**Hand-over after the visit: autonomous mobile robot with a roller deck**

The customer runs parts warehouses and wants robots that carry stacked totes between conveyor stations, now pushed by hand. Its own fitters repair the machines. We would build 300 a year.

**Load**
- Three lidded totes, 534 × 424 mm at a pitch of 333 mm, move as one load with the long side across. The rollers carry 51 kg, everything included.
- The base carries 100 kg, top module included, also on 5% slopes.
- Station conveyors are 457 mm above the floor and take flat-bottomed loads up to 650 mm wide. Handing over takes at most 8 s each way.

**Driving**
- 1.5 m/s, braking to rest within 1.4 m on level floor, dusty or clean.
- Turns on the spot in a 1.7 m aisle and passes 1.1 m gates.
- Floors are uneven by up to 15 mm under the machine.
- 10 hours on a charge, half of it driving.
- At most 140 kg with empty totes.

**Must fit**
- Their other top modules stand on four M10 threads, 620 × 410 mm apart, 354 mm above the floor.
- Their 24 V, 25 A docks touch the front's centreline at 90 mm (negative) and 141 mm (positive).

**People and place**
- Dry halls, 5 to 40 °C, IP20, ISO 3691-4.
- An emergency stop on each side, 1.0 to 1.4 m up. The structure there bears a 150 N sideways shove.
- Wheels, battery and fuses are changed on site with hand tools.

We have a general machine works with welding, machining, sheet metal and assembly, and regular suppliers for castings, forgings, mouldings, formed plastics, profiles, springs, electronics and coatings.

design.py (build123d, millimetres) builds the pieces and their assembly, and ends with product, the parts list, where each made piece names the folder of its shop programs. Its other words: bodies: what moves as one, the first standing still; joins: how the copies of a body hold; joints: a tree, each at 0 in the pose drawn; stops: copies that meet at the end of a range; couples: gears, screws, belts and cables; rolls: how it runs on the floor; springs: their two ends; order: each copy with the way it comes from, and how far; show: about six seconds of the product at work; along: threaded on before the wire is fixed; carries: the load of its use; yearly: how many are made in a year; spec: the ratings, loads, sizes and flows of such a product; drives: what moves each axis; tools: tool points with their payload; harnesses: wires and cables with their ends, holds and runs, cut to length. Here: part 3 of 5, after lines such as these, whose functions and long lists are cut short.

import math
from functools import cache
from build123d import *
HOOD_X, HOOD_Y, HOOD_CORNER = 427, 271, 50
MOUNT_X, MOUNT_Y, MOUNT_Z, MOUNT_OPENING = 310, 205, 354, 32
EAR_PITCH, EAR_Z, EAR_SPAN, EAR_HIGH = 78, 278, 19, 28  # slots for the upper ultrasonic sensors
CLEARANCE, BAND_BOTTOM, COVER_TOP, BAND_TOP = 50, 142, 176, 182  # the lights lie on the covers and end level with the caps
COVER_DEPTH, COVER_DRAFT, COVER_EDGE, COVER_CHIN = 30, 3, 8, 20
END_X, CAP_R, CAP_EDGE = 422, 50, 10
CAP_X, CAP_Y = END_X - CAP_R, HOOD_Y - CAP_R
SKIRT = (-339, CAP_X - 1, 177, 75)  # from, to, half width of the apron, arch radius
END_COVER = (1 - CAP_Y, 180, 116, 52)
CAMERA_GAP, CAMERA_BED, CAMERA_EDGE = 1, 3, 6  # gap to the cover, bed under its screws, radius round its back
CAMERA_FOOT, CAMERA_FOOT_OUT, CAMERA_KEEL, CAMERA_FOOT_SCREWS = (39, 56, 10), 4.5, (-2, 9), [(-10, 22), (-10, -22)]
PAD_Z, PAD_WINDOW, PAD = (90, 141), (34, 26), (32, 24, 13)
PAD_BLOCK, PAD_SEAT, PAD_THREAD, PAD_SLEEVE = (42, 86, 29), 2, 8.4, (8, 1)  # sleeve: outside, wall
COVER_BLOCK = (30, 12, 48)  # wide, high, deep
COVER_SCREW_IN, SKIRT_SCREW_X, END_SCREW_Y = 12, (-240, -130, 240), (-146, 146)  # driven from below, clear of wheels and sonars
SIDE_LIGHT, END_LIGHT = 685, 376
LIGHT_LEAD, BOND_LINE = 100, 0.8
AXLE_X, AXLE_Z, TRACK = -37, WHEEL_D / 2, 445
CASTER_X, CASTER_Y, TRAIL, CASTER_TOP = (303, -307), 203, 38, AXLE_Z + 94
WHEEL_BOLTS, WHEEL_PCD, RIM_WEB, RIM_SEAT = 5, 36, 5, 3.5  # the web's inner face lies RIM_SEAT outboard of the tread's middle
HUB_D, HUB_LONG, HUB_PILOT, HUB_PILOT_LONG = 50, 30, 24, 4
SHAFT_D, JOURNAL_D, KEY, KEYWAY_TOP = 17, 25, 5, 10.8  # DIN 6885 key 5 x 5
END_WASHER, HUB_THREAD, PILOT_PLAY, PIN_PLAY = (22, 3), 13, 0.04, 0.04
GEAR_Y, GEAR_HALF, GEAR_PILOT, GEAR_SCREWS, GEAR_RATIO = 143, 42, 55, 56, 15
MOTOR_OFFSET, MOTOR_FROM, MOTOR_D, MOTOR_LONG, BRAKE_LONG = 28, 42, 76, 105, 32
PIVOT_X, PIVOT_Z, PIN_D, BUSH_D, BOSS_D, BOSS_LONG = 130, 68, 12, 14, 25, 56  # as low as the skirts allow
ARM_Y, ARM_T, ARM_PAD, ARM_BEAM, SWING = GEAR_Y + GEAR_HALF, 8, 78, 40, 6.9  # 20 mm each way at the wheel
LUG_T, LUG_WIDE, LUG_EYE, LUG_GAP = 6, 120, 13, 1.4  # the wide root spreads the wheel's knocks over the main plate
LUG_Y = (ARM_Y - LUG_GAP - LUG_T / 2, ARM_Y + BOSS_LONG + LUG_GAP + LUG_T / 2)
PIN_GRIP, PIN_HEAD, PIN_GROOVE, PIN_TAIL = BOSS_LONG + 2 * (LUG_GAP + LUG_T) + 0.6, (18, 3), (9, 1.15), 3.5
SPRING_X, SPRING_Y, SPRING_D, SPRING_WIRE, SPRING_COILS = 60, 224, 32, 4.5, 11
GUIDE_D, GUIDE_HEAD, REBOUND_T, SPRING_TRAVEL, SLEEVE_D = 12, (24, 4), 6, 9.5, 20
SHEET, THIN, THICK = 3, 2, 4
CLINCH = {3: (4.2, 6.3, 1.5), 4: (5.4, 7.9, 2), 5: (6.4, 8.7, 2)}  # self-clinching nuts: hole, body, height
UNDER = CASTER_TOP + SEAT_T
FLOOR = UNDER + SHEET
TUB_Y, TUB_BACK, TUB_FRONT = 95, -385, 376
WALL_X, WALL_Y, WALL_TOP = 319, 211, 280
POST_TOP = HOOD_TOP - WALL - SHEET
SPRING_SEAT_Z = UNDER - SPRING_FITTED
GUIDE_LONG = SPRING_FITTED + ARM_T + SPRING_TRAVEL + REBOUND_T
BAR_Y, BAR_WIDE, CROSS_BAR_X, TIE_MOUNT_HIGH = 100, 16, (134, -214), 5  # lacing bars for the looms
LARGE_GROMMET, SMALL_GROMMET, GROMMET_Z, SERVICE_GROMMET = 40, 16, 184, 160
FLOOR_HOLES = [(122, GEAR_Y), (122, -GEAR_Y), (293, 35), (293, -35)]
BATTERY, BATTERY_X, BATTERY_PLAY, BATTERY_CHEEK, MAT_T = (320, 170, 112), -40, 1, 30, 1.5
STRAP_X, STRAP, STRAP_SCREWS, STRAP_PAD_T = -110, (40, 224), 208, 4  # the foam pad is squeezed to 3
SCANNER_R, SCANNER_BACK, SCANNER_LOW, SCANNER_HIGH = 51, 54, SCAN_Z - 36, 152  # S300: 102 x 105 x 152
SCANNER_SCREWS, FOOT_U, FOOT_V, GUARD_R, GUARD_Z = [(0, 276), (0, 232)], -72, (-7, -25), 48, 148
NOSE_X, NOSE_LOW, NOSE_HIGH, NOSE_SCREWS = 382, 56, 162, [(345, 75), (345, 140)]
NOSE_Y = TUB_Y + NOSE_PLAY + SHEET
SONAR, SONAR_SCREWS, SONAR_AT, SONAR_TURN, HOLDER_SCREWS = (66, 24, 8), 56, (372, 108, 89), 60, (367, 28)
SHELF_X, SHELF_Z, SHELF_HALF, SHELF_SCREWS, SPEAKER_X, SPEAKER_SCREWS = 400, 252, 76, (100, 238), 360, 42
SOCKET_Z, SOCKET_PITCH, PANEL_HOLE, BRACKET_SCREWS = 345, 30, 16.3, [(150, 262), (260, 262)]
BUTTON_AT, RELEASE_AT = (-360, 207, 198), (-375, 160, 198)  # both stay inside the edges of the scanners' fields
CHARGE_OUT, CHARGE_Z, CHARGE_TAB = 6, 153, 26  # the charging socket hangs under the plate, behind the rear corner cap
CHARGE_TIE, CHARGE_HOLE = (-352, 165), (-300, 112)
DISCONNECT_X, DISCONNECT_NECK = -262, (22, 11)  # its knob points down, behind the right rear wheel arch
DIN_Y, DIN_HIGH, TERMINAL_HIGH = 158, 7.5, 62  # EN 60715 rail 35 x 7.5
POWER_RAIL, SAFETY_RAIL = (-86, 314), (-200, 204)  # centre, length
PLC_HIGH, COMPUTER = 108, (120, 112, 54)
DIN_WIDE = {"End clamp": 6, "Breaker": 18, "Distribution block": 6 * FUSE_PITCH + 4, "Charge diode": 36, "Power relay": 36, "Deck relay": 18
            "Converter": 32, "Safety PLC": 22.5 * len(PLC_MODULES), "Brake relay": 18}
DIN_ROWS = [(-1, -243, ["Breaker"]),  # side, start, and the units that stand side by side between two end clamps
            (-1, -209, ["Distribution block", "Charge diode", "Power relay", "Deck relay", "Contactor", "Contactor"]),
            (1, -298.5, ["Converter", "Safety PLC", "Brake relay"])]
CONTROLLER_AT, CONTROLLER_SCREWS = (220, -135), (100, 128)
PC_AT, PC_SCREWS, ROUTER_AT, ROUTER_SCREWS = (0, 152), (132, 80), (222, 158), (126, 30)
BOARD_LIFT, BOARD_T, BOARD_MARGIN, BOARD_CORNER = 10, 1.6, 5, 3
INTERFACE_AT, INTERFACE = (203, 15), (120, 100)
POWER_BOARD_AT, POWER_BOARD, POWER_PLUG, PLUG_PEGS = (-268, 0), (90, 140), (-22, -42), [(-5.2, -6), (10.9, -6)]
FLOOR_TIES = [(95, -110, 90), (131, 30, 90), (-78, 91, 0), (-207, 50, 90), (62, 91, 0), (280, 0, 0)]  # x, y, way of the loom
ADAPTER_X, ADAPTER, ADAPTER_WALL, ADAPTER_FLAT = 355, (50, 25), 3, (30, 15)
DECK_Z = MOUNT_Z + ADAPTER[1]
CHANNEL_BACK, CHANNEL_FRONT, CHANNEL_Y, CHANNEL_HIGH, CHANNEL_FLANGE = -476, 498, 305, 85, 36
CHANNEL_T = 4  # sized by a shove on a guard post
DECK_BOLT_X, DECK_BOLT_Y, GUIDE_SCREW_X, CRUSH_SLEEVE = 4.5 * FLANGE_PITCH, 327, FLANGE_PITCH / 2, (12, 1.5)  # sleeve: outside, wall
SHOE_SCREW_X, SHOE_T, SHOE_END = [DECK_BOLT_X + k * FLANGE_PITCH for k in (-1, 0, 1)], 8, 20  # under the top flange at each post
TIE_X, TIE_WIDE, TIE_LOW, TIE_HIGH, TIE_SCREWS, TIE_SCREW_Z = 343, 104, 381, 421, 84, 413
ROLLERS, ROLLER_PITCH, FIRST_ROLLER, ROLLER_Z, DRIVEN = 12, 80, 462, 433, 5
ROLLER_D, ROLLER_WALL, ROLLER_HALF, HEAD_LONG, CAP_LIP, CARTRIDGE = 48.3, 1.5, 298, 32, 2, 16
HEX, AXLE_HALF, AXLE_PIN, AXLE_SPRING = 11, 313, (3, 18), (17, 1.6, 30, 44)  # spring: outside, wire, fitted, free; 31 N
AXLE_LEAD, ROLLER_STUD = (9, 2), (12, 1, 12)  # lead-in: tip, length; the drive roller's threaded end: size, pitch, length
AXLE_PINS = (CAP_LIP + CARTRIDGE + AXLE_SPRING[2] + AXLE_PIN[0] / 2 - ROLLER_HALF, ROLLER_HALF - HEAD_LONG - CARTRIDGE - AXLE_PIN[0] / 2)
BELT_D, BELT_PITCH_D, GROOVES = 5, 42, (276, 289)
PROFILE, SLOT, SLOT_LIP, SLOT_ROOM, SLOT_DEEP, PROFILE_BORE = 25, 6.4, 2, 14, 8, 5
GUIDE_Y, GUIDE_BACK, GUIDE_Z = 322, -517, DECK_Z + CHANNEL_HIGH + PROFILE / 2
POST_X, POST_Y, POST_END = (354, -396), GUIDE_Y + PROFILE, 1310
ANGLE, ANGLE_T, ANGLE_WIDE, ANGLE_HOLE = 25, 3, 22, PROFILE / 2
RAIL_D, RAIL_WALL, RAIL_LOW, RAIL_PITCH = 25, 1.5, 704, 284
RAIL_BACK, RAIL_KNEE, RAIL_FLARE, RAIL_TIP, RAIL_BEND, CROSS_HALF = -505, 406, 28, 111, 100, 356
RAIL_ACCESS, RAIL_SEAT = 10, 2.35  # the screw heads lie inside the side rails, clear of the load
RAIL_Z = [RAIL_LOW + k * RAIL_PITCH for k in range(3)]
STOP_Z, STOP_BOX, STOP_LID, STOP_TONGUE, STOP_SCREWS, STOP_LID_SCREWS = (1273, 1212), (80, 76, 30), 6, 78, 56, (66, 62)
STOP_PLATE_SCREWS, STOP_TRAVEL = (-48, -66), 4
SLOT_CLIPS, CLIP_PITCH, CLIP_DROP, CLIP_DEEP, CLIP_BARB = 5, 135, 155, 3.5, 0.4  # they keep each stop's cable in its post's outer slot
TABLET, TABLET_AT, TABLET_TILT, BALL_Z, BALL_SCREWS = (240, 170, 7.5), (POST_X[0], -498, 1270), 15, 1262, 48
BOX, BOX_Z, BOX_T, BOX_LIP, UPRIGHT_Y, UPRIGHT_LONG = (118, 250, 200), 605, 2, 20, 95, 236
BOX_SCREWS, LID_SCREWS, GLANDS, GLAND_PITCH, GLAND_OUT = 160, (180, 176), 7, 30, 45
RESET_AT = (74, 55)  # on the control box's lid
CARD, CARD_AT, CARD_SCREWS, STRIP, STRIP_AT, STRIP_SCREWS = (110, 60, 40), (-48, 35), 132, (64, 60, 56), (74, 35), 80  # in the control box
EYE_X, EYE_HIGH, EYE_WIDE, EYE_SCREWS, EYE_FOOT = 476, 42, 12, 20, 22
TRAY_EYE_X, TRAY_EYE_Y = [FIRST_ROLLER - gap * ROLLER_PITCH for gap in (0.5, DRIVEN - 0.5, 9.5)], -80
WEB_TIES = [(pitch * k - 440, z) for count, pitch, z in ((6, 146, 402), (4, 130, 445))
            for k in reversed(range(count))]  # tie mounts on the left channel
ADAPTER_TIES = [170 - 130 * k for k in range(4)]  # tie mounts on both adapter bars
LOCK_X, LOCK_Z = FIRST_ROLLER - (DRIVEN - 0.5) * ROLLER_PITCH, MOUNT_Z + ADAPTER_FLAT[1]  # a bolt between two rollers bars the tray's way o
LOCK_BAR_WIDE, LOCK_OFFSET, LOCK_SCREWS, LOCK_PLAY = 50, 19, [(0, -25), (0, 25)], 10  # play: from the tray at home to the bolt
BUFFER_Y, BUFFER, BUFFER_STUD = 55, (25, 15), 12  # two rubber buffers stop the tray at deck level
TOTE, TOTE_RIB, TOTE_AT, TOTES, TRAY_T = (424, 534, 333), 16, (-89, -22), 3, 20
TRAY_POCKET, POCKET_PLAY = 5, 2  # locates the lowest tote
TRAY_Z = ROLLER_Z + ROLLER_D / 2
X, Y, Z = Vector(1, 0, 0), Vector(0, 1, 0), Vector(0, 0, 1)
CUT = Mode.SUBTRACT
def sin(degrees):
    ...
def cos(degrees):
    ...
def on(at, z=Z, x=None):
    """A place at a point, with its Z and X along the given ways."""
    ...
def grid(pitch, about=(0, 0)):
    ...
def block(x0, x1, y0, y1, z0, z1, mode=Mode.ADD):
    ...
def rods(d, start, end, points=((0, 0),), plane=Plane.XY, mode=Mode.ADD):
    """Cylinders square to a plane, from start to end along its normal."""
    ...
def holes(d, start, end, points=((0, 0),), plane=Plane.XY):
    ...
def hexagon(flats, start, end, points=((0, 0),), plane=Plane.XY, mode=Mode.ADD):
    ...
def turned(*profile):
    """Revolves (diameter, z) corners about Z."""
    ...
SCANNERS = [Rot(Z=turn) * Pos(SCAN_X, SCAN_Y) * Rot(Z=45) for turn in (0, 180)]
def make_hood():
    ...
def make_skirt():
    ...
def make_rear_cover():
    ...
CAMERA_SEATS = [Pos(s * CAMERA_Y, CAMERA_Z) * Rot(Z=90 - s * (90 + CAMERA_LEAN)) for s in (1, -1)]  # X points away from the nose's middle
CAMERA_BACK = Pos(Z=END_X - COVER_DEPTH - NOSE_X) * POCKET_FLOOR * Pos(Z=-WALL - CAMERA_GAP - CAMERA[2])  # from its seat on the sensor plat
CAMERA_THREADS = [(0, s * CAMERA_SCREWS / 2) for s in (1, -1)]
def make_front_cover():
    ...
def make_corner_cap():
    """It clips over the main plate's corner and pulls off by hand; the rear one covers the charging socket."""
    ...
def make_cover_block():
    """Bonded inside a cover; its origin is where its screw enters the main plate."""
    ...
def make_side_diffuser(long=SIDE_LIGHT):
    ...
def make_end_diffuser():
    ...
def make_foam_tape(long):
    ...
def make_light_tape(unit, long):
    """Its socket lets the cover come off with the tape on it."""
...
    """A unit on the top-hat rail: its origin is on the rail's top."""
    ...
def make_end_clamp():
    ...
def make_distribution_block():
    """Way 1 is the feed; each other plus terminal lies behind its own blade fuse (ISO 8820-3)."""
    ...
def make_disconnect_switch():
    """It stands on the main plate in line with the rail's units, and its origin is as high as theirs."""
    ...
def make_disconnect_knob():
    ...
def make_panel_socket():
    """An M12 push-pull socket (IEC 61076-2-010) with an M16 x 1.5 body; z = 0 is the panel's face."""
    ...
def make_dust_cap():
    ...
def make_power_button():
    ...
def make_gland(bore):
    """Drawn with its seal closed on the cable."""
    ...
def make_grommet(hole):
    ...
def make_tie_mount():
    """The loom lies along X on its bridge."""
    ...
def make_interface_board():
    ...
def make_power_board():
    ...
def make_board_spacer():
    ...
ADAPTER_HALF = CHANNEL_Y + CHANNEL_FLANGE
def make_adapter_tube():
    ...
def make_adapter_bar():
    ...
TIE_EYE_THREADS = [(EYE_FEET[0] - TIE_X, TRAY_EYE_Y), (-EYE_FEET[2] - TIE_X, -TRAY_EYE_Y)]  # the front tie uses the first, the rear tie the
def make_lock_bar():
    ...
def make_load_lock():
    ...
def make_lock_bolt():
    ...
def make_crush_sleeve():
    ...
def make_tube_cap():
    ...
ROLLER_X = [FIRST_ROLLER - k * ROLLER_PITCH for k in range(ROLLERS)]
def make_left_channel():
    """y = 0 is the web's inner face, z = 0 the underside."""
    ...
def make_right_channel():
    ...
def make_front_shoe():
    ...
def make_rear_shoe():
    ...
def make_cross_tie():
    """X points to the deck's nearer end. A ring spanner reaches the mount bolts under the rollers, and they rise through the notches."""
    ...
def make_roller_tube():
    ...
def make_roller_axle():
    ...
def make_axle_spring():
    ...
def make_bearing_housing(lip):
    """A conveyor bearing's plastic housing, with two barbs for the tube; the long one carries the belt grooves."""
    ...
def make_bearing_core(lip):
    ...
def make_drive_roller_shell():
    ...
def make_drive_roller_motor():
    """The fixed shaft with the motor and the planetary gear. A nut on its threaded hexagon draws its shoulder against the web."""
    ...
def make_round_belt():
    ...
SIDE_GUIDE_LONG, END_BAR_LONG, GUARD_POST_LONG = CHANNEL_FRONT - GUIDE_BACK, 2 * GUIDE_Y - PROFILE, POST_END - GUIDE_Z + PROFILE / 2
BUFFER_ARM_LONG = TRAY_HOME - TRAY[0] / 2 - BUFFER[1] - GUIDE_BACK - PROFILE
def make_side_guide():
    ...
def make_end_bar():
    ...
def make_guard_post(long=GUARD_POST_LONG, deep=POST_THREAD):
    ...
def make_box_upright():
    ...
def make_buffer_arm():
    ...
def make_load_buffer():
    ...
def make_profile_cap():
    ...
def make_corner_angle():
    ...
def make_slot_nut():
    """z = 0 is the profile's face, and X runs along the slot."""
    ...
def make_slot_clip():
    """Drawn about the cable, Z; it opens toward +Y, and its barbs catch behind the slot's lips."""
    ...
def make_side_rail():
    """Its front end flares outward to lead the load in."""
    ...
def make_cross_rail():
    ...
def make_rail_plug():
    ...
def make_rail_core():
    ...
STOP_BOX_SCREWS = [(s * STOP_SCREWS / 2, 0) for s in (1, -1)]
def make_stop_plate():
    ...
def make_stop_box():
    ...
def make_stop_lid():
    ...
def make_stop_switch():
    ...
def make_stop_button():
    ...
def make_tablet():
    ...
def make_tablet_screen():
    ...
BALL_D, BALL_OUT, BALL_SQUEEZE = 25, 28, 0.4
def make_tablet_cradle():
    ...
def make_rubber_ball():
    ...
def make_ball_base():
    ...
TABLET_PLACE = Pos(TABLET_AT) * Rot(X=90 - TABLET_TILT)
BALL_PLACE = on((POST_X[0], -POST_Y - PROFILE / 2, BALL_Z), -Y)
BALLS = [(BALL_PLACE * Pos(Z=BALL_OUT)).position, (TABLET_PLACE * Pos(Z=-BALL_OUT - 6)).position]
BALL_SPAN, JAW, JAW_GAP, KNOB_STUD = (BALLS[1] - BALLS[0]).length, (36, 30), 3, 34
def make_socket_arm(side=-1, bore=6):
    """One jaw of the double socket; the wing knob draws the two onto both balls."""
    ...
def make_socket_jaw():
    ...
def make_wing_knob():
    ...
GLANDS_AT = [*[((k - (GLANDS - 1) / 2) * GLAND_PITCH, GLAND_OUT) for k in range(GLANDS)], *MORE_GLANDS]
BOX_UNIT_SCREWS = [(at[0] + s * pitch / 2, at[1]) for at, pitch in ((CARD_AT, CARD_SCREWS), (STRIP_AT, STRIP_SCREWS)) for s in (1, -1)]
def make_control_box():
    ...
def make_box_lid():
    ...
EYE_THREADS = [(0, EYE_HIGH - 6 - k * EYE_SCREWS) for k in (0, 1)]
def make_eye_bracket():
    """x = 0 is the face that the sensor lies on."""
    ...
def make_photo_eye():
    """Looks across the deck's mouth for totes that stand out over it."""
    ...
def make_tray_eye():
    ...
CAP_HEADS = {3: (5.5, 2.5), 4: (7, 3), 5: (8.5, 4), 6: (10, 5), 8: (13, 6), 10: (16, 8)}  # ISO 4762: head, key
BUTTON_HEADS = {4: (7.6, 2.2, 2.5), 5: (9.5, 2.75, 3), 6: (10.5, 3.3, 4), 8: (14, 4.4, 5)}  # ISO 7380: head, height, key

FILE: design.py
def make_cap_screw(size, long):
    head, key = CAP_HEADS[size]
    with BuildPart() as p:
        turned((0, -long), (size, -long), (size, 0), (head, 0), (head, 0.9 * size), (head - 0.2 * size, size), (0, size))
        hexagon(key, size / 2, size, mode=CUT)
    return p.part


def make_button_screw(size, long):
    head, high, key = BUTTON_HEADS[size]
    with BuildPart() as p:
        turned((0, -long), (size, -long), (size, 0), (head, 0), (0.9 * head, 0.4 * high), (0.45 * head, high), (0, high))
        hexagon(key, high / 3, high, mode=CUT)
    return p.part


def make_tapping_screw(long):
    with BuildPart() as p:
        turned((0, -long), (2.9, -long), (2.9, 0), (5.6, 0), (5.6, 1.2), (3.5, 2.2), (0, 2.2))
    return p.part


def make_nut(size, flats, high):
    with BuildPart() as p:
        hexagon(flats, 0, high)
        holes(size, 0, high)
    return p.part


def make_clinch_nut(size):
    hole, body, high = CLINCH[size]
    with BuildPart() as p:
        turned((size, -0.9), (hole, -0.9), (hole, 0), (body, 0), (body, high), (size, high))
    return p.part


def make_hexagon_bolt(size, long):
    """ISO 4017."""
    with BuildPart() as p:
        hexagon(1.6 * size, 0, 0.64 * size)
        rods(size, -long, 0)
    return p.part


def make_lock_nut():
    """ISO 7040 M8."""
    with BuildPart() as p:
        hexagon(13, 0, 6.8)
        turned((0, 6.8), (12.2, 6.8), (12.2, 8.3), (10.4, 9.2), (0, 9.2))
        holes(8, 0, 9.2)
    return p.part


def make_e_clip():
    with BuildPart() as p:
        add(make_ring(18.5, PIN_GROOVE[0], 1.1))
        block(0, 10, -3.8, 3.8, 0, 1.1, CUT)
    return p.part


# ---- Where the copies stand
SIDES = (1, -1)  # left, right
COVER_IN = (HOOD_Y - COVER_DEPTH, END_X - COVER_DEPTH)
COVERS = [Rot(Z=90 * k) * on((0, -COVER_IN[k % 2], 0), -Y) for k in range(4)]  # right, front, left, rear
WALLS = [Rot(Z=90 * k) * on((0, -(WALL_Y, WALL_X)[k % 2], 0), -Y) for k in range(4)]
LIGHTS = [at * Pos(sum((SKIRT, END_COVER)[k % 2][:2]) / 2, COVER_TOP + BOND_LINE) * Rot(X=COVER_DRAFT) * on((0, 0, 0), -X, Z) for k, at in enumerate(COVERS)]
BLOCKS = [Rot(Z=90 * k) * Pos(u * SIDES[k // 2], COVER_SCREW_IN - COVER_IN[k % 2], UNDER) for k in range(4) for u in (SKIRT_SCREW_X, END_SCREW_Y)[k % 2]]
CAPS = [Rot(Z=turn) * Pos(CAP_X, -CAP_Y) * Rot(Z=-90) for turn in (0, 180)]
OUTPUTS = [on((AXLE_X, s * GEAR_Y, AXLE_Z), Y * s, -Z) for s in SIDES]
HUBS = [at * Pos(Z=HUB_FACE) for at in OUTPUTS]
MOTORS = [on((AXLE_X + MOTOR_FROM, s * GEAR_Y, AXLE_Z + MOTOR_OFFSET), X) for s in SIDES]
PINS = [on((PIVOT_X, s * (LUG_Y[1] + LUG_T / 2), PIVOT_Z), Y * -s, -X) for s in SIDES]
SPRINGS = [Pos(SPRING_X, s * SPRING_Y) * Rot(Z=90 - 90 * s) for s in SIDES]
SWIVELS = [(x, s * CASTER_Y) for x in CASTER_X for s in SIDES]
SWIVEL_ANGLES = [round(math.degrees(math.atan2(x - AXLE_X, -y))) for x, y in SWIVELS]
CASTERS = [Pos(*at) * Rot(Z=angle) for at, angle in zip(SWIVELS, SWIVEL_ANGLES)]
NOSE = on((NOSE_X, 0, 0), X)
CAMERAS = [NOSE * seat * CAMERA_BACK * Rot(Z=90 - 90 * s) for seat, s in zip(CAMERA_SEATS, SIDES)]
HOLDERS = [Pos(SONAR_AT[0], s * SONAR_AT[1], SONAR_AT[2]) * Rot(X=90 - 90 * s) for s in SIDES]
SONARS = [at * on((0, 0, 0), (cos(SONAR_TURN), sin(SONAR_TURN), 0), Z) for at in HOLDERS] + [on((SHELF_X, s * EAR_PITCH / 2, EAR_Z), X) for s in SIDES]
CHARGE_SOCKET = on((-CAP_X, CAP_Y, CHARGE_Z), (Y - X).normalized()) * Pos(Z=CHARGE_OUT)
PANEL_SOCKETS = [Pos(x, y, SOCKET_Z) for x, y in TOP_SOCKETS] + [CHARGE_SOCKET]
BUTTON, RELEASE = on(BUTTON_AT, Y - X), on(RELEASE_AT, -X)
ROLLER_PLACES = [on((x, 0, ROLLER_Z), Y) for x in ROLLER_X]
IDLERS = [at for k, at in enumerate(ROLLER_PLACES) if k != DRIVEN]
GUIDES = [on((GUIDE_BACK, s * GUIDE_Y, GUIDE_Z), X) for s in SIDES]
POSTS = [Pos(x, s * POST_Y, GUIDE_Z - PROFILE / 2) for x in POST_X for s in SIDES]
UPRIGHTS = [Pos(GUIDE_BACK + PROFILE / 2, s * UPRIGHT_Y, GUIDE_Z + PROFILE / 2) for s in SIDES]
BUFFER_ARMS = [on((GUIDE_BACK + PROFILE, s * BUFFER_Y, GUIDE_Z), X) for s in SIDES]
ANGLES = [on((x + d * PROFILE / 2, s * (GUIDE_Y + PROFILE / 2), GUIDE_Z), Z * d * s, X * d) for x in POST_X for s in SIDES for d in (1, -1)]
BAR_ANGLES = [on((GUIDE_BACK + PROFILE, s * (GUIDE_Y - PROFILE / 2), GUIDE_Z), Z * -s, X) for s in SIDES]  # they keep the end bar from turning
RAILS = [on((0, s * GUIDE_Y, z), Z * s) for z in RAIL_Z for s in SIDES]
CROSS_RAILS = [on((POST_X[1] - (PROFILE + RAIL_D) / 2, 0, z + RAIL_D), Y) for z in RAIL_Z]
STOPS = [on((x, s * (POST_Y + PROFILE / 2), z), Y * s, X * -s) for x, s, z in zip(POST_X[::-1], (-1, 1), STOP_Z)]
STOP_LIDS = [at * Pos(Z=SHEET + STOP_BOX[2]) for at in STOPS]
SOCKET_ARM = on(BALLS[0], BALLS[1] - BALLS[0], X)
CONTROL_BOX = on((GUIDE_BACK, 0, BOX_Z), -X, -Y)
GLAND_PLACES = [CONTROL_BOX * on((x, -BOX[2] / 2, out), -Y) for x, out in GLANDS_AT]
RESET = CONTROL_BOX * Pos(*RESET_AT, BOX[0] + BOX_T)
CROSS_TIES = [Rot(Z=turn) * Pos(TIE_X, 0) for turn in (0, 180)]
TRAY_EYES = [Pos(x + EYE_WIDE / 2, TRAY_EYE_Y, z) for x, z in zip(TRAY_EYE_X, (TIE_LOW + SHEET, LOCK_Z, TIE_LOW + SHEET))]
EYES = [Pos(EYE_X + EYE_WIDE / 2, GUIDE_Y, GUIDE_Z + PROFILE / 2), *TRAY_EYES]
FLOOR_MOUNTS = [Pos(x, y, FLOOR) * Rot(Z=turn) for x, y, turn in FLOOR_TIES] + [on((*CHARGE_TIE, UNDER), -Z, Y)]
WEB_MOUNTS = [on((x, CHANNEL_Y + CHANNEL_T, z), Y) for x, z in WEB_TIES]
ADAPTER_MOUNTS = [Pos(x, s * (MOUNT_Y - 7), LOCK_Z) for s in SIDES for x in ADAPTER_TIES]
DISCONNECT, LOCK, LOCK_BAR = Pos(DISCONNECT_X, -DIN_Y, FLOOR), Pos(LOCK_X, 0, LOCK_Z), Pos(LOCK_X - LOCK_OFFSET, 0, MOUNT_Z)
SHOES = [on((0, 0, DECK_Z + CHANNEL_HIGH - CHANNEL_T - SHOE_T / 2), Z * a * s, X * a) for a in (1, -1) for s in SIDES]
END_SEATS = ([on((GUIDE_BACK + PROFILE / 2, s * (GUIDE_Y + PROFILE / 2), GUIDE_Z), Y * s) for s in SIDES]
             + [at * on((0, 0, -PROFILE), -Z) for at in UPRIGHTS + BUFFER_ARMS])
TOTE_PLACES = [Pos(*TOTE_AT, TRAY_Z + TRAY_T - TRAY_POCKET + k * TOTE[2]) for k in range(TOTES)]
BOARD_POSTS = [Pos(x, y, FLOOR) for x, y in plate_threads()[3]]

# Each slot nut's place has its Z out of the profile and its X along the slot.
ANGLE_GUIDE_NUTS = [at * on((ANGLE_HOLE, 0, 0), Y, X) for at in ANGLES + BAR_ANGLES]
BAR_NUTS = [at * on((0, ANGLE_HOLE, 0), X, Y) for at in BAR_ANGLES]
ANGLE_POST_NUTS = [at * on((0, ANGLE_HOLE, 0), X, Z) for at in ANGLES]
FLANGE_NUTS = [on((GUIDE_SCREW_X, s * GUIDE_Y, GUIDE_Z - PROFILE / 2), -Z) for s in SIDES]
SHOE_NUTS = [on((a * x, s * GUIDE_Y, GUIDE_Z - PROFILE / 2), -Z) for a in (1, -1) for s in SIDES for x in SHOE_SCREW_X]
RAIL_NUTS = [on((x, s * (POST_Y - PROFILE / 2), z), Y * -s, Z) for z in RAIL_Z for s in SIDES for x in POST_X]
CROSS_RAIL_NUTS = [on((POST_X[1] - PROFILE / 2, s * POST_Y, z + RAIL_D), -X, Z) for z in RAIL_Z for s in SIDES]
FITTING_NUTS = ([at * Pos(0, z) * Rot(Z=90) for at in STOPS for z in STOP_PLATE_SCREWS] + [BALL_PLACE * Pos(0, s * BALL_SCREWS / 2) * Rot(Z=90) for s in SIDES])
BOX_NUTS = [CONTROL_BOX * Pos(*at) * Rot(Z=90) for at in grid((2 * UPRIGHT_Y, BOX_SCREWS))]
EYE_NUT = EYES[0] * Pos(-EYE_FOOT, 0)


def lifted(places, z, points=((0, 0),)):
    return [at * Pos(x, y, z) for at in places for x, y in points]


def flipped(places):
    return [at * Rot(X=180) for at in places]


def on_rail(piece):
    places = []
    for side, x, units in DIN_ROWS:
        for unit in ("End clamp", *units, "End clamp"):
            if unit == piece:
                places.append(Pos(x + DIN_WIDE[unit] / 2, side * DIN_Y, FLOOR + DIN_HIGH))
            x += DIN_WIDE[unit]
    return places


# The clinch nuts, by size and by the sheet that they are pressed into
CLINCHED = {
    3: {"Sonar shelf-1": [on((SHELF_X - THIN, y, z), -X) for y, z in SHELF_SONAR_THREADS] + [on((x, y, SHELF_Z), -Z) for x, y in SPEAKER_THREADS]},
    4: {"Main plate-1": [on((x, y, UNDER), -Z) for x, y in plate_threads()[4]],
        **{f"Stop plate-{k + 1}": flipped(lifted([at], 0, STOP_BOX_SCREWS)) for k, at in enumerate(STOPS)},
        "Control box-1": flipped(lifted([CONTROL_BOX], 0, BOX_UNIT_SCREWS) + lifted([CONTROL_BOX], BOX[0] - BOX_T, grid(LID_SCREWS)))},
    5: {"Main plate-1": [on((x, y, UNDER), -Z) for x, y in plate_threads()[5]] + lifted(BLOCKS, SHEET),
        "Battery tub-1": [on((x, s * (TUB_Y - SHEET), z), Y * -s) for s in SIDES for x, z in NOSE_SCREWS],
        "Side wall-2": lifted([WALLS[2]], SHEET, SIDE_WALL_THREADS),
        "End wall-1": flipped(lifted([WALLS[1]], 0, END_WALL_THREADS)),
        **{f"Scanner guard-{k + 1}": flipped(lifted([at], UNDER - SHEET, [(FOOT_U, v) for v in FOOT_V])) for k, at in enumerate(SCANNERS)},
        **{f"Cross tie-{k + 1}": [on((x, y, TIE_SCREW_Z), Y * -y) for x, y in grid((TIE_SCREWS, 2 * (CHANNEL_Y - SHEET)), (a * TIE_X, 0))]
           + flipped(lifted([CROSS_TIES[k]], TIE_LOW, [TIE_EYE_THREADS[k]])) for k, a in enumerate((1, -1))}},
}

PLACES = {
    "Main plate": [Pos(Z=UNDER)],
    "Battery tub": [Location()],

    "Battery stop": [Pos(BATTERY_X, 0, CLEARANCE + SHEET) * Rot(Z=turn) * Pos(BATTERY[0] / 2 + BATTERY_PLAY, 0) for turn in (0, 180)],
    "Side wall": WALLS[::2],
    "End wall": WALLS[1::2],
    "Load post": lifted([Location()], FLOOR, grid((2 * MOUNT_X, 2 * MOUNT_Y))),
    "Post plug": lifted([Location()], POST_TOP, grid((2 * MOUNT_X, 2 * MOUNT_Y))),
    "Caster seat": lifted([Location()], CASTER_TOP, SWIVELS),
    "Pivot lug": [on((PIVOT_X, s * y, PIVOT_Z), -Y) for s in SIDES for y in LUG_Y],
    "Lacing bar": [Pos(0, s * BAR_Y, WALL_TOP) for s in SIDES],
    "Cross bar": [Pos(x, 0, WALL_TOP - SHEET) * Rot(Z=90) for x in CROSS_BAR_X],
    "Service panel": [Location()],
    "Socket tab": [CHARGE_SOCKET],
    "Clinch nut M3": sum(CLINCHED[3].values(), []),
    "Clinch nut M4": sum(CLINCHED[4].values(), []),
    "Clinch nut M5": sum(CLINCHED[5].values(), []),
    "Swing arm": [on((AXLE_X, s * (ARM_Y + ARM_T / 2), AXLE_Z), -Y) for s in SIDES],
    "Arm boss": [on((PIVOT_X, s * ARM_Y, PIVOT_Z), Y * s) for s in SIDES],
    "Spring seat": lifted(SPRINGS, SPRING_SEAT_Z - ARM_T),
    "Pivot bush": [on((PIVOT_X, s * y, PIVOT_Z), Y * s * way) for s in SIDES for y, way in ((ARM_Y, -1), (ARM_Y + BOSS_LONG, 1))],
    "Pivot pin": PINS,
    "Pin clip": lifted(PINS, PIN_GRIP),
    "Wheel spring": lifted(SPRINGS, SPRING_SEAT_Z),
    "Spring guide": lifted(SPRINGS, UNDER - GUIDE_LONG),
    "Bump sleeve": lifted(SPRINGS, SPRING_SEAT_Z + SPRING_TRAVEL),
    "Bump pad": [Pos(AXLE_X, s * GEAR_Y, UNDER) for s in SIDES],
    "Rebound washer": lifted(SPRINGS, UNDER - GUIDE_LONG),
    "Guide bolt": lifted(SPRINGS, FLOOR),
    "Gearbox": [on((AXLE_X, s * GEAR_Y, AXLE_Z), -Y) for s in SIDES],
    "Output shaft": OUTPUTS,
    "Output bearing outer": [at * Pos(Z=z) for at in OUTPUTS for z in (-36, 24)],
    "Output bearing inner": [at * Pos(Z=z) for at in OUTPUTS for z in (-36, 24)],
    "Lip seal": lifted(OUTPUTS, 37),
    "Bore cover": lifted(OUTPUTS, -44),
    "Pinion": MOTORS,
    "Motor stator": MOTORS,
    "Motor rotor": MOTORS,
    "Motor brake": lifted(MOTORS, MOTOR_LONG),
    "Motor encoder": lifted(MOTORS, MOTOR_LONG + BRAKE_LONG),
    "Gearbox screw": lifted(OUTPUTS, GEAR_HALF + ARM_T, grid((GEAR_SCREWS,) * 2)),
    "Shaft key": OUTPUTS,
    "Wheel hub": HUBS,
    "Wheel rim": HUBS,
    "Tyre": HUBS,
    "End washer": lifted(HUBS, HUB_PILOT_LONG),
    "Shaft screw": lifted(HUBS, HUB_PILOT_LONG + END_WASHER[1]),
    "Wheel bolt": lifted(HUBS, RIM_WEB, WHEEL_HOLES),
    "Caster race": CASTERS,
    "Caster fork": CASTERS,
    "Caster wheel": [at * on((-TRAIL, 0, AXLE_Z), Y) for at in CASTERS],
    "Scanner bracket": SCANNERS,
    "Scanner guard": SCANNERS,
    "Scanner": SCANNERS,
    "Scanner screw": [at * on((-SCANNER_BACK - THICK, *screw), -X) for at in SCANNERS for screw in SCANNER_SCREWS],
    "Foot screw": lifted(SCANNERS, FLOOR + THICK, [(FOOT_U, v) for v in FOOT_V]),
    "Sensor plate": [Location()],
    "Sensor plate screw": [on((x, s * NOSE_Y, z), Y * s) for s in SIDES for x, z in NOSE_SCREWS],
    "Camera seat": [NOSE * seat for seat in CAMERA_SEATS],
    "Camera seat screw": flipped(lifted([NOSE * seat for seat in CAMERA_SEATS], -SHEET, CAMERA_FOOT_SCREWS)),
    "Camera": CAMERAS,
    "Camera screw": flipped(lifted(CAMERAS, -CAMERA_BED, CAMERA_THREADS)),
    "Pad block": [NOSE * Pos(0, PAD_MIDDLE)],
    "Pad block screw": flipped(lifted([NOSE * Pos(0, PAD_MIDDLE)], -SHEET, PAD_BLOCK_SCREWS)),
    "Charging pad": [NOSE * Pos(0, z, PAD_BLOCK[2] - PAD_SEAT) for z in PAD_Z],
    "Pad sleeve": [NOSE * Pos(0, z) for z in PAD_Z],
    "Pad washer": flipped([NOSE * Pos(0, z) for z in PAD_Z]),
    "Pad screw": flipped([NOSE * Pos(0, z, -1) for z in PAD_Z]),
    "Sonar holder": HOLDERS,
    "Holder screw": [on((HOLDER_SCREWS[0], s * (NOSE_Y - SHEET), SONAR_AT[2] + k * HOLDER_SCREWS[1] / 2), Y * -s) for s in SIDES for k in SIDES],
    "Sonar": SONARS,
    "Lower sonar screw": lifted(SONARS[:2], SONAR[2], [(s * SONAR_SCREWS / 2, 0) for s in SIDES]),
    "Upper sonar screw": lifted(SONARS[2:], SONAR[2], [(s * SONAR_SCREWS / 2, 0) for s in SIDES]),
    "Sonar shelf": [Location()],
    "Shelf screw": [on((WALL_X + SHEET + THIN, y, z), X) for y, z in END_WALL_THREADS],
    "Loudspeaker": [Pos(SPEAKER_X, 0, SHELF_Z + THIN)],
    "Speaker screw": lifted([Location()], SHELF_Z + THIN + 2, SPEAKER_THREADS),
    "Battery mat": [Pos(BATTERY_X, 0, CLEARANCE + SHEET)],
    "Battery": [Pos(BATTERY_X, 0, CLEARANCE + SHEET + MAT_T)],
    "Battery strap": [Pos(STRAP_X, 0, FLOOR)],
    "Strap pad": [Pos(STRAP_X, 0, FLOOR)],
    "Strap screw": lifted([Location()], FLOOR + SHEET, plate_threads()[5][:2]),
    "Power rail": [Pos(POWER_RAIL[0], -DIN_Y, FLOOR)],
    "Safety rail": [Pos(SAFETY_RAIL[0], DIN_Y, FLOOR)],
    "DIN rail screw": lifted([Location()], FLOOR + 1, plate_threads()[5][2:]),
    "Disconnect switch": lifted([DISCONNECT], DIN_HIGH),
    "Disconnect knob": lifted([DISCONNECT], -DISCONNECT_NECK[1]),
    "Disconnect nut": flipped(lifted([DISCONNECT], -SHEET)),
    **{unit: on_rail(unit) for unit in DIN_WIDE if unit != "Contactor"},
    "Contactor": [at * Rot(Z=turn) for at, turn in zip(on_rail("Contactor"), (0, 180))],
    "Motor controller": [Pos(*CONTROLLER_AT, FLOOR)],
    "Computer": [Pos(*PC_AT, FLOOR)],
    "Router": [Pos(*ROUTER_AT, FLOOR)],
    "Unit screw": lifted([Location()], FLOOR + 4, plate_threads()[4]),
    "Board spacer": BOARD_POSTS,
    "Interface board": [Pos(*INTERFACE_AT, FLOOR + BOARD_LIFT)],
    "Power board": [Pos(*POWER_BOARD_AT, FLOOR + BOARD_LIFT)],
    "Board screw": lifted(BOARD_POSTS, BOARD_LIFT + BOARD_T),
    "Large grommet": lifted([Location()], UNDER, FLOOR_HOLES),
    "Small grommet": [at * Pos((LIGHT_LEAD, 0)[k % 2], GROMMET_Z) for k, at in enumerate(WALLS)]
                     + [WALLS[3] * Pos(-SERVICE_GROMMET, GROMMET_Z), Pos(*CHARGE_HOLE, UNDER)],
    "Tie mount": FLOOR_MOUNTS + WEB_MOUNTS + ADAPTER_MOUNTS,
    "Connector plate": [Location()],
    "Connector plate screw": [on((x, WALL_Y - THIN, z), -Y) for x, z in BRACKET_SCREWS],
    "Panel socket": PANEL_SOCKETS,
    "Dust cap": lifted(PANEL_SOCKETS[:1], 13),
    "Power button": [BUTTON],
    "Brake release": [RELEASE],
    "Panel nut": flipped(lifted([*PANEL_SOCKETS, BUTTON, RELEASE], -THIN) + lifted([RESET], -BOX_T)),
    "Hood": [Location()],
    "Skirt": COVERS[::2],
    "Front cover": [COVERS[1]],
    "Rear cover": [COVERS[3]],
    "Corner cap": CAPS,
    "Cover block": BLOCKS,
    "Cover screw": flipped(lifted(BLOCKS, -COVER_BLOCK[1])),
    "Side tape": LIGHTS[::2],
    "End tape": LIGHTS[1::2],
    "Side diffuser": LIGHTS[::2],
    "End diffuser": LIGHTS[1::2],
    "Side light": LIGHTS[::2],
    "End light": LIGHTS[1::2],
    "Adapter tube": [Rot(Z=turn) * Pos(ADAPTER_X, 0, MOUNT_Z) for turn in (0, 180)],
    "Adapter bar": [Pos(0, s * MOUNT_Y, MOUNT_Z) for s in SIDES],
    "Lock bar": [LOCK_BAR],
    "Load lock": [LOCK],
    "Lock bolt": [LOCK],
    "Lock screw": lifted([LOCK_BAR], ADAPTER_FLAT[1] + 5, LOCK_SCREWS),
    "Crush sleeve": lifted([Location()], MOUNT_Z + ADAPTER_WALL, grid((2 * DECK_BOLT_X, 2 * DECK_BOLT_Y))),
    "Tube cap": [on((a * ADAPTER_X, s * ADAPTER_HALF, MOUNT_Z + ADAPTER[1] / 2), Y * s) for a in SIDES for s in SIDES],
    "Mount bolt": lifted([Location()], MOUNT_Z + ADAPTER_FLAT[1], grid((2 * MOUNT_X, 2 * MOUNT_Y))),
    "Left channel": [Pos(0, CHANNEL_Y, DECK_Z)],
    "Right channel": [Pos(0, -CHANNEL_Y, DECK_Z)],
    "Deck bolt": lifted([Location()], DECK_Z + CHANNEL_T, grid((2 * DECK_BOLT_X, 2 * DECK_BOLT_Y))),
    "Deck nut": flipped(lifted([Location()], MOUNT_Z, grid((2 * DECK_BOLT_X, 2 * DECK_BOLT_Y)))),
    "Cross tie": CROSS_TIES,
    "Tie screw": [on((a * TIE_X + b * TIE_SCREWS / 2, s * (CHANNEL_Y + CHANNEL_T), TIE_SCREW_Z), Y * s) for s in SIDES for a in SIDES for b in SIDES],
    "Roller tube": lifted(IDLERS, CAP_LIP - ROLLER_HALF),
    "Roller axle": IDLERS,
    "Axle pin": [at * on((0, 0, z), Y) for at in IDLERS for z in AXLE_PINS],
    "Axle spring": lifted(IDLERS, CAP_LIP + CARTRIDGE - ROLLER_HALF),
    "End bearing": flipped(IDLERS),
    "End bearing core": flipped(IDLERS),
    "Belt head": IDLERS,
    "Belt head core": IDLERS,
    "Drive roller shell": [ROLLER_PLACES[DRIVEN]],
    "Drive roller motor": [ROLLER_PLACES[DRIVEN]],
    "Roller nut": [ROLLER_PLACES[DRIVEN] * Pos(Z=CHANNEL_Y + CHANNEL_T)],
    "Round belt": [on((x - ROLLER_PITCH / 2, GROOVES[k % 2], ROLLER_Z), Y) for k, x in enumerate(ROLLER_X[:-1])],
    "Side guide": GUIDES,
    "End bar": [on((GUIDE_BACK + PROFILE / 2, -END_BAR_LONG / 2, GUIDE_Z), Y, Z)],
    "Box upright": UPRIGHTS,
    "Buffer arm": BUFFER_ARMS,
    "Load buffer": lifted(BUFFER_ARMS, BUFFER_ARM_LONG),
    "End screw washer": END_SEATS,
    "End screw": lifted(END_SEATS, 1.6),
    "Front shoe": SHOES[:2],
    "Rear shoe": SHOES[2:],
    "Shoe screw": lifted(SHOE_NUTS, CHANNEL_T + SHOE_T),
    "Post screw": flipped(lifted(POSTS, -CHANNEL_T - SHOE_T)),
    "Guard post": POSTS,
    "Corner angle": ANGLES + BAR_ANGLES,
    "Guide nut": [*BAR_NUTS, *FLANGE_NUTS, *SHOE_NUTS, *ANGLE_GUIDE_NUTS, EYE_NUT],
    "Post nut": ANGLE_POST_NUTS + RAIL_NUTS + CROSS_RAIL_NUTS + FITTING_NUTS + BOX_NUTS,
    "Guide screw": lifted(FLANGE_NUTS, CHANNEL_T),
    "Angle screw": lifted(ANGLE_GUIDE_NUTS + ANGLE_POST_NUTS + BAR_NUTS, ANGLE_T),
    "Profile cap": lifted(GUIDES, SIDE_GUIDE_LONG) + lifted(UPRIGHTS, UPRIGHT_LONG) + lifted(POSTS, GUARD_POST_LONG) + flipped(GUIDES),
    "Side rail": RAILS,
    "Cross rail": CROSS_RAILS,
    "Rail screw": lifted(RAIL_NUTS, RAIL_SEAT),
    "Cross rail screw": lifted(CROSS_RAIL_NUTS, RAIL_D),
    "Rail plug": [at * end for at in RAILS for end in (on((RAIL_BACK, 0, 0), -X), Pos(RAIL_KNEE, 0) * Rot(Z=RAIL_FLARE) * on((RAIL_TIP, 0, 0), X))],
    "Rail core": [at * on((0, 0, s * CROSS_HALF), Z * s) for at in CROSS_RAILS for s in SIDES],
    "Stop plate": STOPS,
    "Fitting screw": lifted(FITTING_NUTS, SHEET),
    "Stop box": lifted(STOPS, SHEET),
    "Stop box screw": lifted(STOPS, SHEET + 3, STOP_BOX_SCREWS),
    "Stop lid": STOP_LIDS,
    "Stop switch": STOP_LIDS,
    "Stop button": lifted(STOP_LIDS, STOP_LID),
    "Stop lid screw": lifted(STOP_LIDS, 3, grid(STOP_LID_SCREWS)),
    "Slot clip": [at * on((0, -CLIP_DROP - k * CLIP_PITCH, -CLIP_DEEP), -Y) for at in STOPS for k in range(SLOT_CLIPS)],
    "Ball base": [BALL_PLACE],
    "Base ball": flipped(lifted([BALL_PLACE], BALL_OUT)),
    "Socket arm": [SOCKET_ARM],
    "Socket jaw": [SOCKET_ARM],
    "Wing knob": [SOCKET_ARM * on((JAW[0] / 2, 0, BALL_SPAN / 2), X)],
    "Tablet cradle": [TABLET_PLACE],
    "Cradle ball": [TABLET_PLACE * Pos(Z=-BALL_OUT - 6)],
    "Tablet": [TABLET_PLACE],
    "Tablet screen": [TABLET_PLACE],
    "Control box": [CONTROL_BOX],
    "Box lid": [CONTROL_BOX],
    "Reset button": [RESET],
    "Box screw": lifted(BOX_NUTS, BOX_T),
    "Lid screw": lifted([CONTROL_BOX], BOX[0] + BOX_T, grid(LID_SCREWS)),
    "Drive card": [CONTROL_BOX * Pos(*CARD_AT, BOX_T)],
    "Terminal strip": [CONTROL_BOX * Pos(*STRIP_AT, BOX_T)],
    "Card screw": lifted([CONTROL_BOX], BOX_T + 4, BOX_UNIT_SCREWS),
    "Gland": [GLAND_PLACES[k] for k in (0, 2, 4, 5, 6, 8, 9, 10)],
    "Wide gland": [GLAND_PLACES[k] for k in (1, 3, 7)],
    "Gland nut": flipped(lifted(GLAND_PLACES, -BOX_T)),
    "Eye bracket": EYES,
    "Eye bracket screw": lifted(EYES, SHEET, [(-EYE_FOOT, 0)]),
    "Photo eye": EYES[:1],
    "Tray eye": TRAY_EYES,
    "Eye screw": [at * on((-EYE_WIDE, y, z), -X) for at in EYES for y, z in EYE_THREADS],
    "Tray": [Pos(TOTE_AT[0], 0, TRAY_Z)],
    "Tote": TOTE_PLACES,
    "Tote lid": lifted(TOTE_PLACES, TOTE[2]),
}

if __name__ == "__main__":
    def copies(piece, shape):
        return [at * shape for at in PLACES[piece]]

    assembly = Compound(children=[
        *copies("Main plate", make_main_plate()),  # Main plate
        *copies("Battery tub", make_battery_tub()),  # Battery tub
        *copies("Battery stop", make_battery_stop()),  # Battery stop
        *copies("Side wall", make_side_wall()),  # Side wall
        *copies("End wall", make_end_wall()),  # End wall
        *copies("Load post", make_load_post()),  # Load post
        *copies("Post plug", make_post_plug()),  # Post plug
        *copies("Caster seat", make_caster_seat()),  # Caster seat
        *copies("Pivot lug", make_pivot_lug()),  # Pivot lug
        *copies("Lacing bar", make_lacing_bar()),  # Lacing bar
        *copies("Cross bar", make_cross_bar()),  # Cross bar
        *copies("Service panel", make_service_panel()),  # Service panel
        *copies("Socket tab", make_socket_tab()),  # Socket tab
        *copies("Clinch nut M3", make_clinch_nut(3)),  # Clinch nut M3
        *copies("Clinch nut M4", make_clinch_nut(4)),  # Clinch nut M4
        *copies("Clinch nut M5", make_clinch_nut(5)),  # Clinch nut M5
        *copies("Swing arm", make_swing_arm()),  # Swing arm
        *copies("Arm boss", make_arm_boss()),  # Arm boss
        *copies("Spring seat", make_spring_seat()),  # Spring seat
        *copies("Pivot bush", make_pivot_bush()),  # Pivot bush
        *copies("Pivot pin", make_pivot_pin()),  # Pivot pin
        *copies("Pin clip", make_e_clip()),  # Pin clip
        *copies("Wheel spring", make_wheel_spring()),  # Wheel spring
        *copies("Spring guide", make_spring_guide()),  # Spring guide
        *copies("Bump sleeve", make_bump_sleeve()),  # Bump sleeve
        *copies("Bump pad", make_bump_pad()),  # Bump pad
        *copies("Rebound washer", make_rebound_washer()),  # Rebound washer
        *copies("Guide bolt", make_cap_screw(8, 16)),  # Guide bolt
        *copies("Gearbox", make_gearbox()),  # Gearbox
        *copies("Output shaft", make_output_shaft()),  # Output shaft
        *copies("Output bearing outer", make_ring(47, 32.1, 12)),  # Output bearing outer
        *copies("Output bearing inner", make_ring(32, JOURNAL_D, 12)),  # Output bearing inner
        *copies("Lip seal", make_ring(47, JOURNAL_D, 7)),  # Lip seal
        *copies("Bore cover", make_disc(47, 7)),  # Bore cover
        *copies("Pinion", make_pinion()),  # Pinion
        *copies("Motor stator", make_motor_stator()),  # Motor stator
        *copies("Motor rotor", make_motor_rotor()),  # Motor rotor
        *copies("Motor brake", make_motor_brake()),  # Motor brake
        *copies("Motor encoder", make_motor_encoder()),  # Motor encoder
        *copies("Gearbox screw", make_cap_screw(6, 20)),  # Gearbox screw
        *copies("Shaft key", make_shaft_key()),  # Shaft key
        *copies("Wheel hub", make_wheel_hub()),  # Wheel hub
        *copies("Wheel rim", make_wheel_rim()),  # Wheel rim
        *copies("Tyre", make_tyre()),  # Tyre
        *copies("End washer", make_end_washer()),  # End washer
        *copies("Shaft screw", make_button_screw(6, 16)),  # Shaft screw
        *copies("Wheel bolt", make_cap_screw(5, 16)),  # Wheel bolt
        *copies("Caster race", make_caster_race()),  # Caster race
        *copies("Caster fork", make_caster_fork()),  # Caster fork
        *copies("Caster wheel", make_caster_wheel()),  # Caster wheel
        *copies("Scanner bracket", make_scanner_bracket()),  # Scanner bracket
        *copies("Scanner guard", make_scanner_guard()),  # Scanner guard
        *copies("Scanner", make_scanner()),  # Scanner
        *copies("Scanner screw", make_button_screw(5, 10)),  # Scanner screw
        *copies("Foot screw", make_cap_screw(5, 12)),  # Foot screw
        *copies("Sensor plate", make_sensor_plate()),  # Sensor plate
        *copies("Sensor plate screw", make_button_screw(5, 10)),  # Sensor plate screw
        *copies("Camera seat", make_camera_seat()),  # Camera seat
        *copies("Camera seat screw", make_tapping_screw(9.5)),  # Camera seat screw
        *copies("Camera", make_camera()),  # Camera
        *copies("Camera screw", make_cap_screw(3, 6)),  # Camera screw
        *copies("Pad block", make_pad_block()),  # Pad block
        *copies("Pad block screw", make_cap_screw(4, 16)),  # Pad block screw
        *copies("Charging pad", make_charging_pad()),  # Charging pad
        *copies("Pad sleeve", make_pad_sleeve()),  # Pad sleeve
        *copies("Pad washer", make_ring(10, 5.3, 1)),  # Pad washer
        *copies("Pad screw", make_cap_screw(5, 35)),  # Pad screw
        *copies("Sonar holder", make_sonar_holder()),  # Sonar holder
        *copies("Holder screw", make_tapping_screw(9.5)),  # Holder screw
        *copies("Sonar", make_sonar()),  # Sonar
        *copies("Lower sonar screw", make_tapping_screw(16)),  # Lower sonar screw
        *copies("Upper sonar screw", make_cap_screw(3, 12)),  # Upper sonar screw
        *copies("Sonar shelf", make_sonar_shelf()),  # Sonar shelf
        *copies("Shelf screw", make_button_screw(5, 8)),  # Shelf screw
        *copies("Loudspeaker", make_loudspeaker()),  # Loudspeaker
        *copies("Speaker screw", make_cap_screw(3, 6)),  # Speaker screw
        *copies("Battery mat", make_battery_mat()),  # Battery mat
        *copies("Battery", make_battery()),  # Battery
        *copies("Battery strap", make_battery_strap()),  # Battery strap
        *copies("Strap pad", make_strap_pad()),  # Strap pad
        *copies("Strap screw", make_button_screw(5, 8)),  # Strap screw
        *copies("Power rail", make_din_rail(POWER_RAIL)),  # Power rail
        *copies("Safety rail", make_din_rail(SAFETY_RAIL)),  # Safety rail
        *copies("DIN rail screw", make_button_screw(5, 6)),  # DIN rail screw
        *copies("Disconnect switch", make_disconnect_switch()),  # Disconnect switch
        *copies("Disconnect knob", make_disconnect_knob()),  # Disconnect knob
        *copies("Disconnect nut", make_nut(DISCONNECT_NECK[0], 27, 5)),  # Disconnect nut
        *copies("Breaker", make_din_unit("Breaker", 72, 12)),  # Breaker
        *copies("Distribution block", make_distribution_block()),  # Distribution block
        *copies("Charge diode", make_din_unit("Charge diode", 76)),  # Charge diode
        *copies("Power relay", make_din_unit("Power relay", 76)),  # Power relay
        *copies("Deck relay", make_din_unit("Deck relay", 70)),  # Deck relay
        *copies("Contactor", make_din_unit("Contactor", 78)),  # Contactor
        *copies("Converter", make_din_unit("Converter", 96)),  # Converter
        *copies("Safety PLC", make_din_unit("Safety PLC", PLC_HIGH)),  # Safety PLC
        *copies("Brake relay", make_din_unit("Brake relay", 70)),  # Brake relay
        *copies("End clamp", make_end_clamp()),  # End clamp
        *copies("Motor controller", make_cased_unit("Motor controller", (140, 140, 25), grid(CONTROLLER_SCREWS))),  # Motor controller
        *copies("Computer", make_cased_unit("Computer", COMPUTER, grid(PC_SCREWS), 13)),  # Computer
        *copies("Router", make_cased_unit("Router", (112, 88, 30), grid(ROUTER_SCREWS))),  # Router
        *copies("Unit screw", make_cap_screw(4, 10)),  # Unit screw
        *copies("Board spacer", make_board_spacer()),  # Board spacer
        *copies("Interface board", make_interface_board()),  # Interface board
        *copies("Power board", make_power_board()),  # Power board
        *copies("Board screw", make_cap_screw(3, 6)),  # Board screw
        *copies("Large grommet", make_grommet(LARGE_GROMMET)),  # Large grommet
        *copies("Small grommet", make_grommet(SMALL_GROMMET)),  # Small grommet

        *copies("Tie mount", make_tie_mount()),  # Tie mount
        *copies("Connector plate", make_connector_plate()),  # Connector plate
        *copies("Connector plate screw", make_button_screw(5, 8)),  # Connector plate screw
        *copies("Panel socket", make_panel_socket()),  # Panel socket
        *copies("Dust cap", make_dust_cap()),  # Dust cap
        *copies("Power button", make_power_button()),  # Power button
        *copies("Brake release", make_power_button()),  # Brake release
        *copies("Panel nut", make_nut(16, 19, 3)),  # Panel nut
        *copies("Hood", make_hood()),  # Hood
        *copies("Skirt", make_skirt()),  # Skirt
        *copies("Front cover", make_front_cover()),  # Front cover
        *copies("Rear cover", make_rear_cover()),  # Rear cover
        *copies("Corner cap", make_corner_cap()),  # Corner cap
        *copies("Cover block", make_cover_block()),  # Cover block
        *copies("Cover screw", make_button_screw(5, 20)),  # Cover screw
        *copies("Side tape", make_foam_tape(SIDE_LIGHT)),  # Side tape
        *copies("End tape", make_foam_tape(END_LIGHT)),  # End tape
        *copies("Side diffuser", make_side_diffuser()),  # Side diffuser
        *copies("End diffuser", make_end_diffuser()),  # End diffuser
        *copies("Side light", make_light_tape("Side light", SIDE_LIGHT)),  # Side light
        *copies("End light", make_light_tape("End light", END_LIGHT)),  # End light
        *copies("Adapter tube", make_adapter_tube()),  # Adapter tube
        *copies("Adapter bar", make_adapter_bar()),  # Adapter bar
        *copies("Lock bar", make_lock_bar()),  # Lock bar
        *copies("Load lock", make_load_lock()),  # Load lock
        *copies("Lock bolt", make_lock_bolt()),  # Lock bolt
        *copies("Lock screw", make_cap_screw(5, 20)),  # Lock screw
        *copies("Crush sleeve", make_crush_sleeve()),  # Crush sleeve
        *copies("Tube cap", make_tube_cap()),  # Tube cap
        *copies("Mount bolt", make_hexagon_bolt(10, 30)),  # Mount bolt
        *copies("Left channel", make_left_channel()),  # Left channel
        *copies("Right channel", make_right_channel()),  # Right channel
        *copies("Deck bolt", make_button_screw(8, 40)),  # Deck bolt
        *copies("Deck nut", make_lock_nut()),  # Deck nut
        *copies("Cross tie", make_cross_tie()),  # Cross tie
        *copies("Tie screw", make_button_screw(5, 10)),  # Tie screw
        *copies("Roller tube", make_roller_tube()),  # Roller tube
        *copies("Roller axle", make_roller_axle()),  # Roller axle
        *copies("Axle pin", make_ring(AXLE_PIN[0], 1.8, AXLE_PIN[1], -AXLE_PIN[1] / 2)),  # Axle pin
        *copies("Axle spring", make_axle_spring()),  # Axle spring
        *copies("End bearing", make_bearing_housing(CAP_LIP)),  # End bearing
        *copies("End bearing core", make_bearing_core(CAP_LIP)),  # End bearing core
        *copies("Belt head", make_bearing_housing(HEAD_LONG)),  # Belt head
        *copies("Belt head core", make_bearing_core(HEAD_LONG)),  # Belt head core
        *copies("Drive roller shell", make_drive_roller_shell()),  # Drive roller shell
        *copies("Drive roller motor", make_drive_roller_motor()),  # Drive roller motor
        *copies("Roller nut", make_nut(ROLLER_STUD[0], 17, 6)),  # Roller nut
        *copies("Round belt", make_round_belt()),  # Round belt
        *copies("Side guide", make_side_guide()),  # Side guide
        *copies("End bar", make_end_bar()),  # End bar
        *copies("Box upright", make_box_upright()),  # Box upright
        *copies("Buffer arm", make_buffer_arm()),  # Buffer arm
        *copies("Load buffer", make_load_buffer()),  # Load buffer
        *copies("End screw washer", make_ring(18, 6.4, 1.6)),  # End screw washer
        *copies("End screw", make_button_screw(6, 40)),  # End screw
        *copies("Front shoe", make_front_shoe()),  # Front shoe
        *copies("Rear shoe", make_rear_shoe()),  # Rear shoe
        *copies("Shoe screw", make_button_screw(5, 18)),  # Shoe screw
        *copies("Post screw", make_cap_screw(6, 30)),  # Post screw
        *copies("Guard post", make_guard_post()),  # Guard post
        *copies("Corner angle", make_corner_angle()),  # Corner angle
        *copies("Guide nut", make_slot_nut()),  # Guide nut
        *copies("Post nut", make_slot_nut()),  # Post nut
        *copies("Guide screw", make_button_screw(5, 10)),  # Guide screw
        *copies("Angle screw", make_button_screw(5, 10)),  # Angle screw
        *copies("Profile cap", make_profile_cap()),  # Profile cap
        *copies("Side rail", make_side_rail()),  # Side rail
        *copies("Cross rail", make_cross_rail()),  # Cross rail
        *copies("Rail screw", make_cap_screw(5, 8)),  # Rail screw
        *copies("Cross rail screw", make_button_screw(5, 30)),  # Cross rail screw
        *copies("Rail plug", make_rail_plug()),  # Rail plug
        *copies("Rail core", make_rail_core()),  # Rail core
        *copies("Stop plate", make_stop_plate()),  # Stop plate
        *copies("Fitting screw", make_button_screw(5, 10)),  # Fitting screw
        *copies("Stop box", make_stop_box()),  # Stop box
        *copies("Stop box screw", make_button_screw(4, 8)),  # Stop box screw
        *copies("Stop lid", make_stop_lid()),  # Stop lid
        *copies("Stop switch", make_stop_switch()),  # Stop switch
        *copies("Stop button", make_stop_button()),  # Stop button
        *copies("Stop lid screw", make_cap_screw(3, 10)),  # Stop lid screw
        *copies("Slot clip", make_slot_clip()),  # Slot clip
        *copies("Ball base", make_ball_base()),  # Ball base
        *copies("Base ball", make_rubber_ball()),  # Base ball
        *copies("Socket arm", make_socket_arm()),  # Socket arm
        *copies("Socket jaw", make_socket_jaw()),  # Socket jaw
        *copies("Wing knob", make_wing_knob()),  # Wing knob
        *copies("Tablet cradle", make_tablet_cradle()),  # Tablet cradle
        *copies("Cradle ball", make_rubber_ball()),  # Cradle ball
        *copies("Tablet", make_tablet()),  # Tablet
        *copies("Tablet screen", make_tablet_screen()),  # Tablet screen
        *copies("Control box", make_control_box()),  # Control box
        *copies("Box lid", make_box_lid()),  # Box lid
        *copies("Reset button", make_power_button()),  # Reset button
        *copies("Box screw", make_button_screw(5, 8)),  # Box screw
        *copies("Lid screw", make_button_screw(4, 6)),  # Lid screw
        *copies("Drive card", make_cased_unit("Drive card", CARD, [(s * CARD_SCREWS / 2, 0) for s in SIDES])),  # Drive card
        *copies("Terminal strip", make_cased_unit("Terminal strip", STRIP, [(s * STRIP_SCREWS / 2, 0) for s in SIDES])),  # Terminal strip
        *copies("Card screw", make_button_screw(4, 8)),  # Card screw
        *copies("Gland", make_gland(5)),  # Gland
        *copies("Wide gland", make_gland(7.2)),  # Wide gland
        *copies("Gland nut", make_nut(16, 19, 3)),  # Gland nut
        *copies("Eye bracket", make_eye_bracket()),  # Eye bracket
        *copies("Eye bracket screw", make_button_screw(5, 10)),  # Eye bracket screw
        *copies("Photo eye", make_photo_eye()),  # Photo eye
        *copies("Tray eye", make_tray_eye()),  # Tray eye
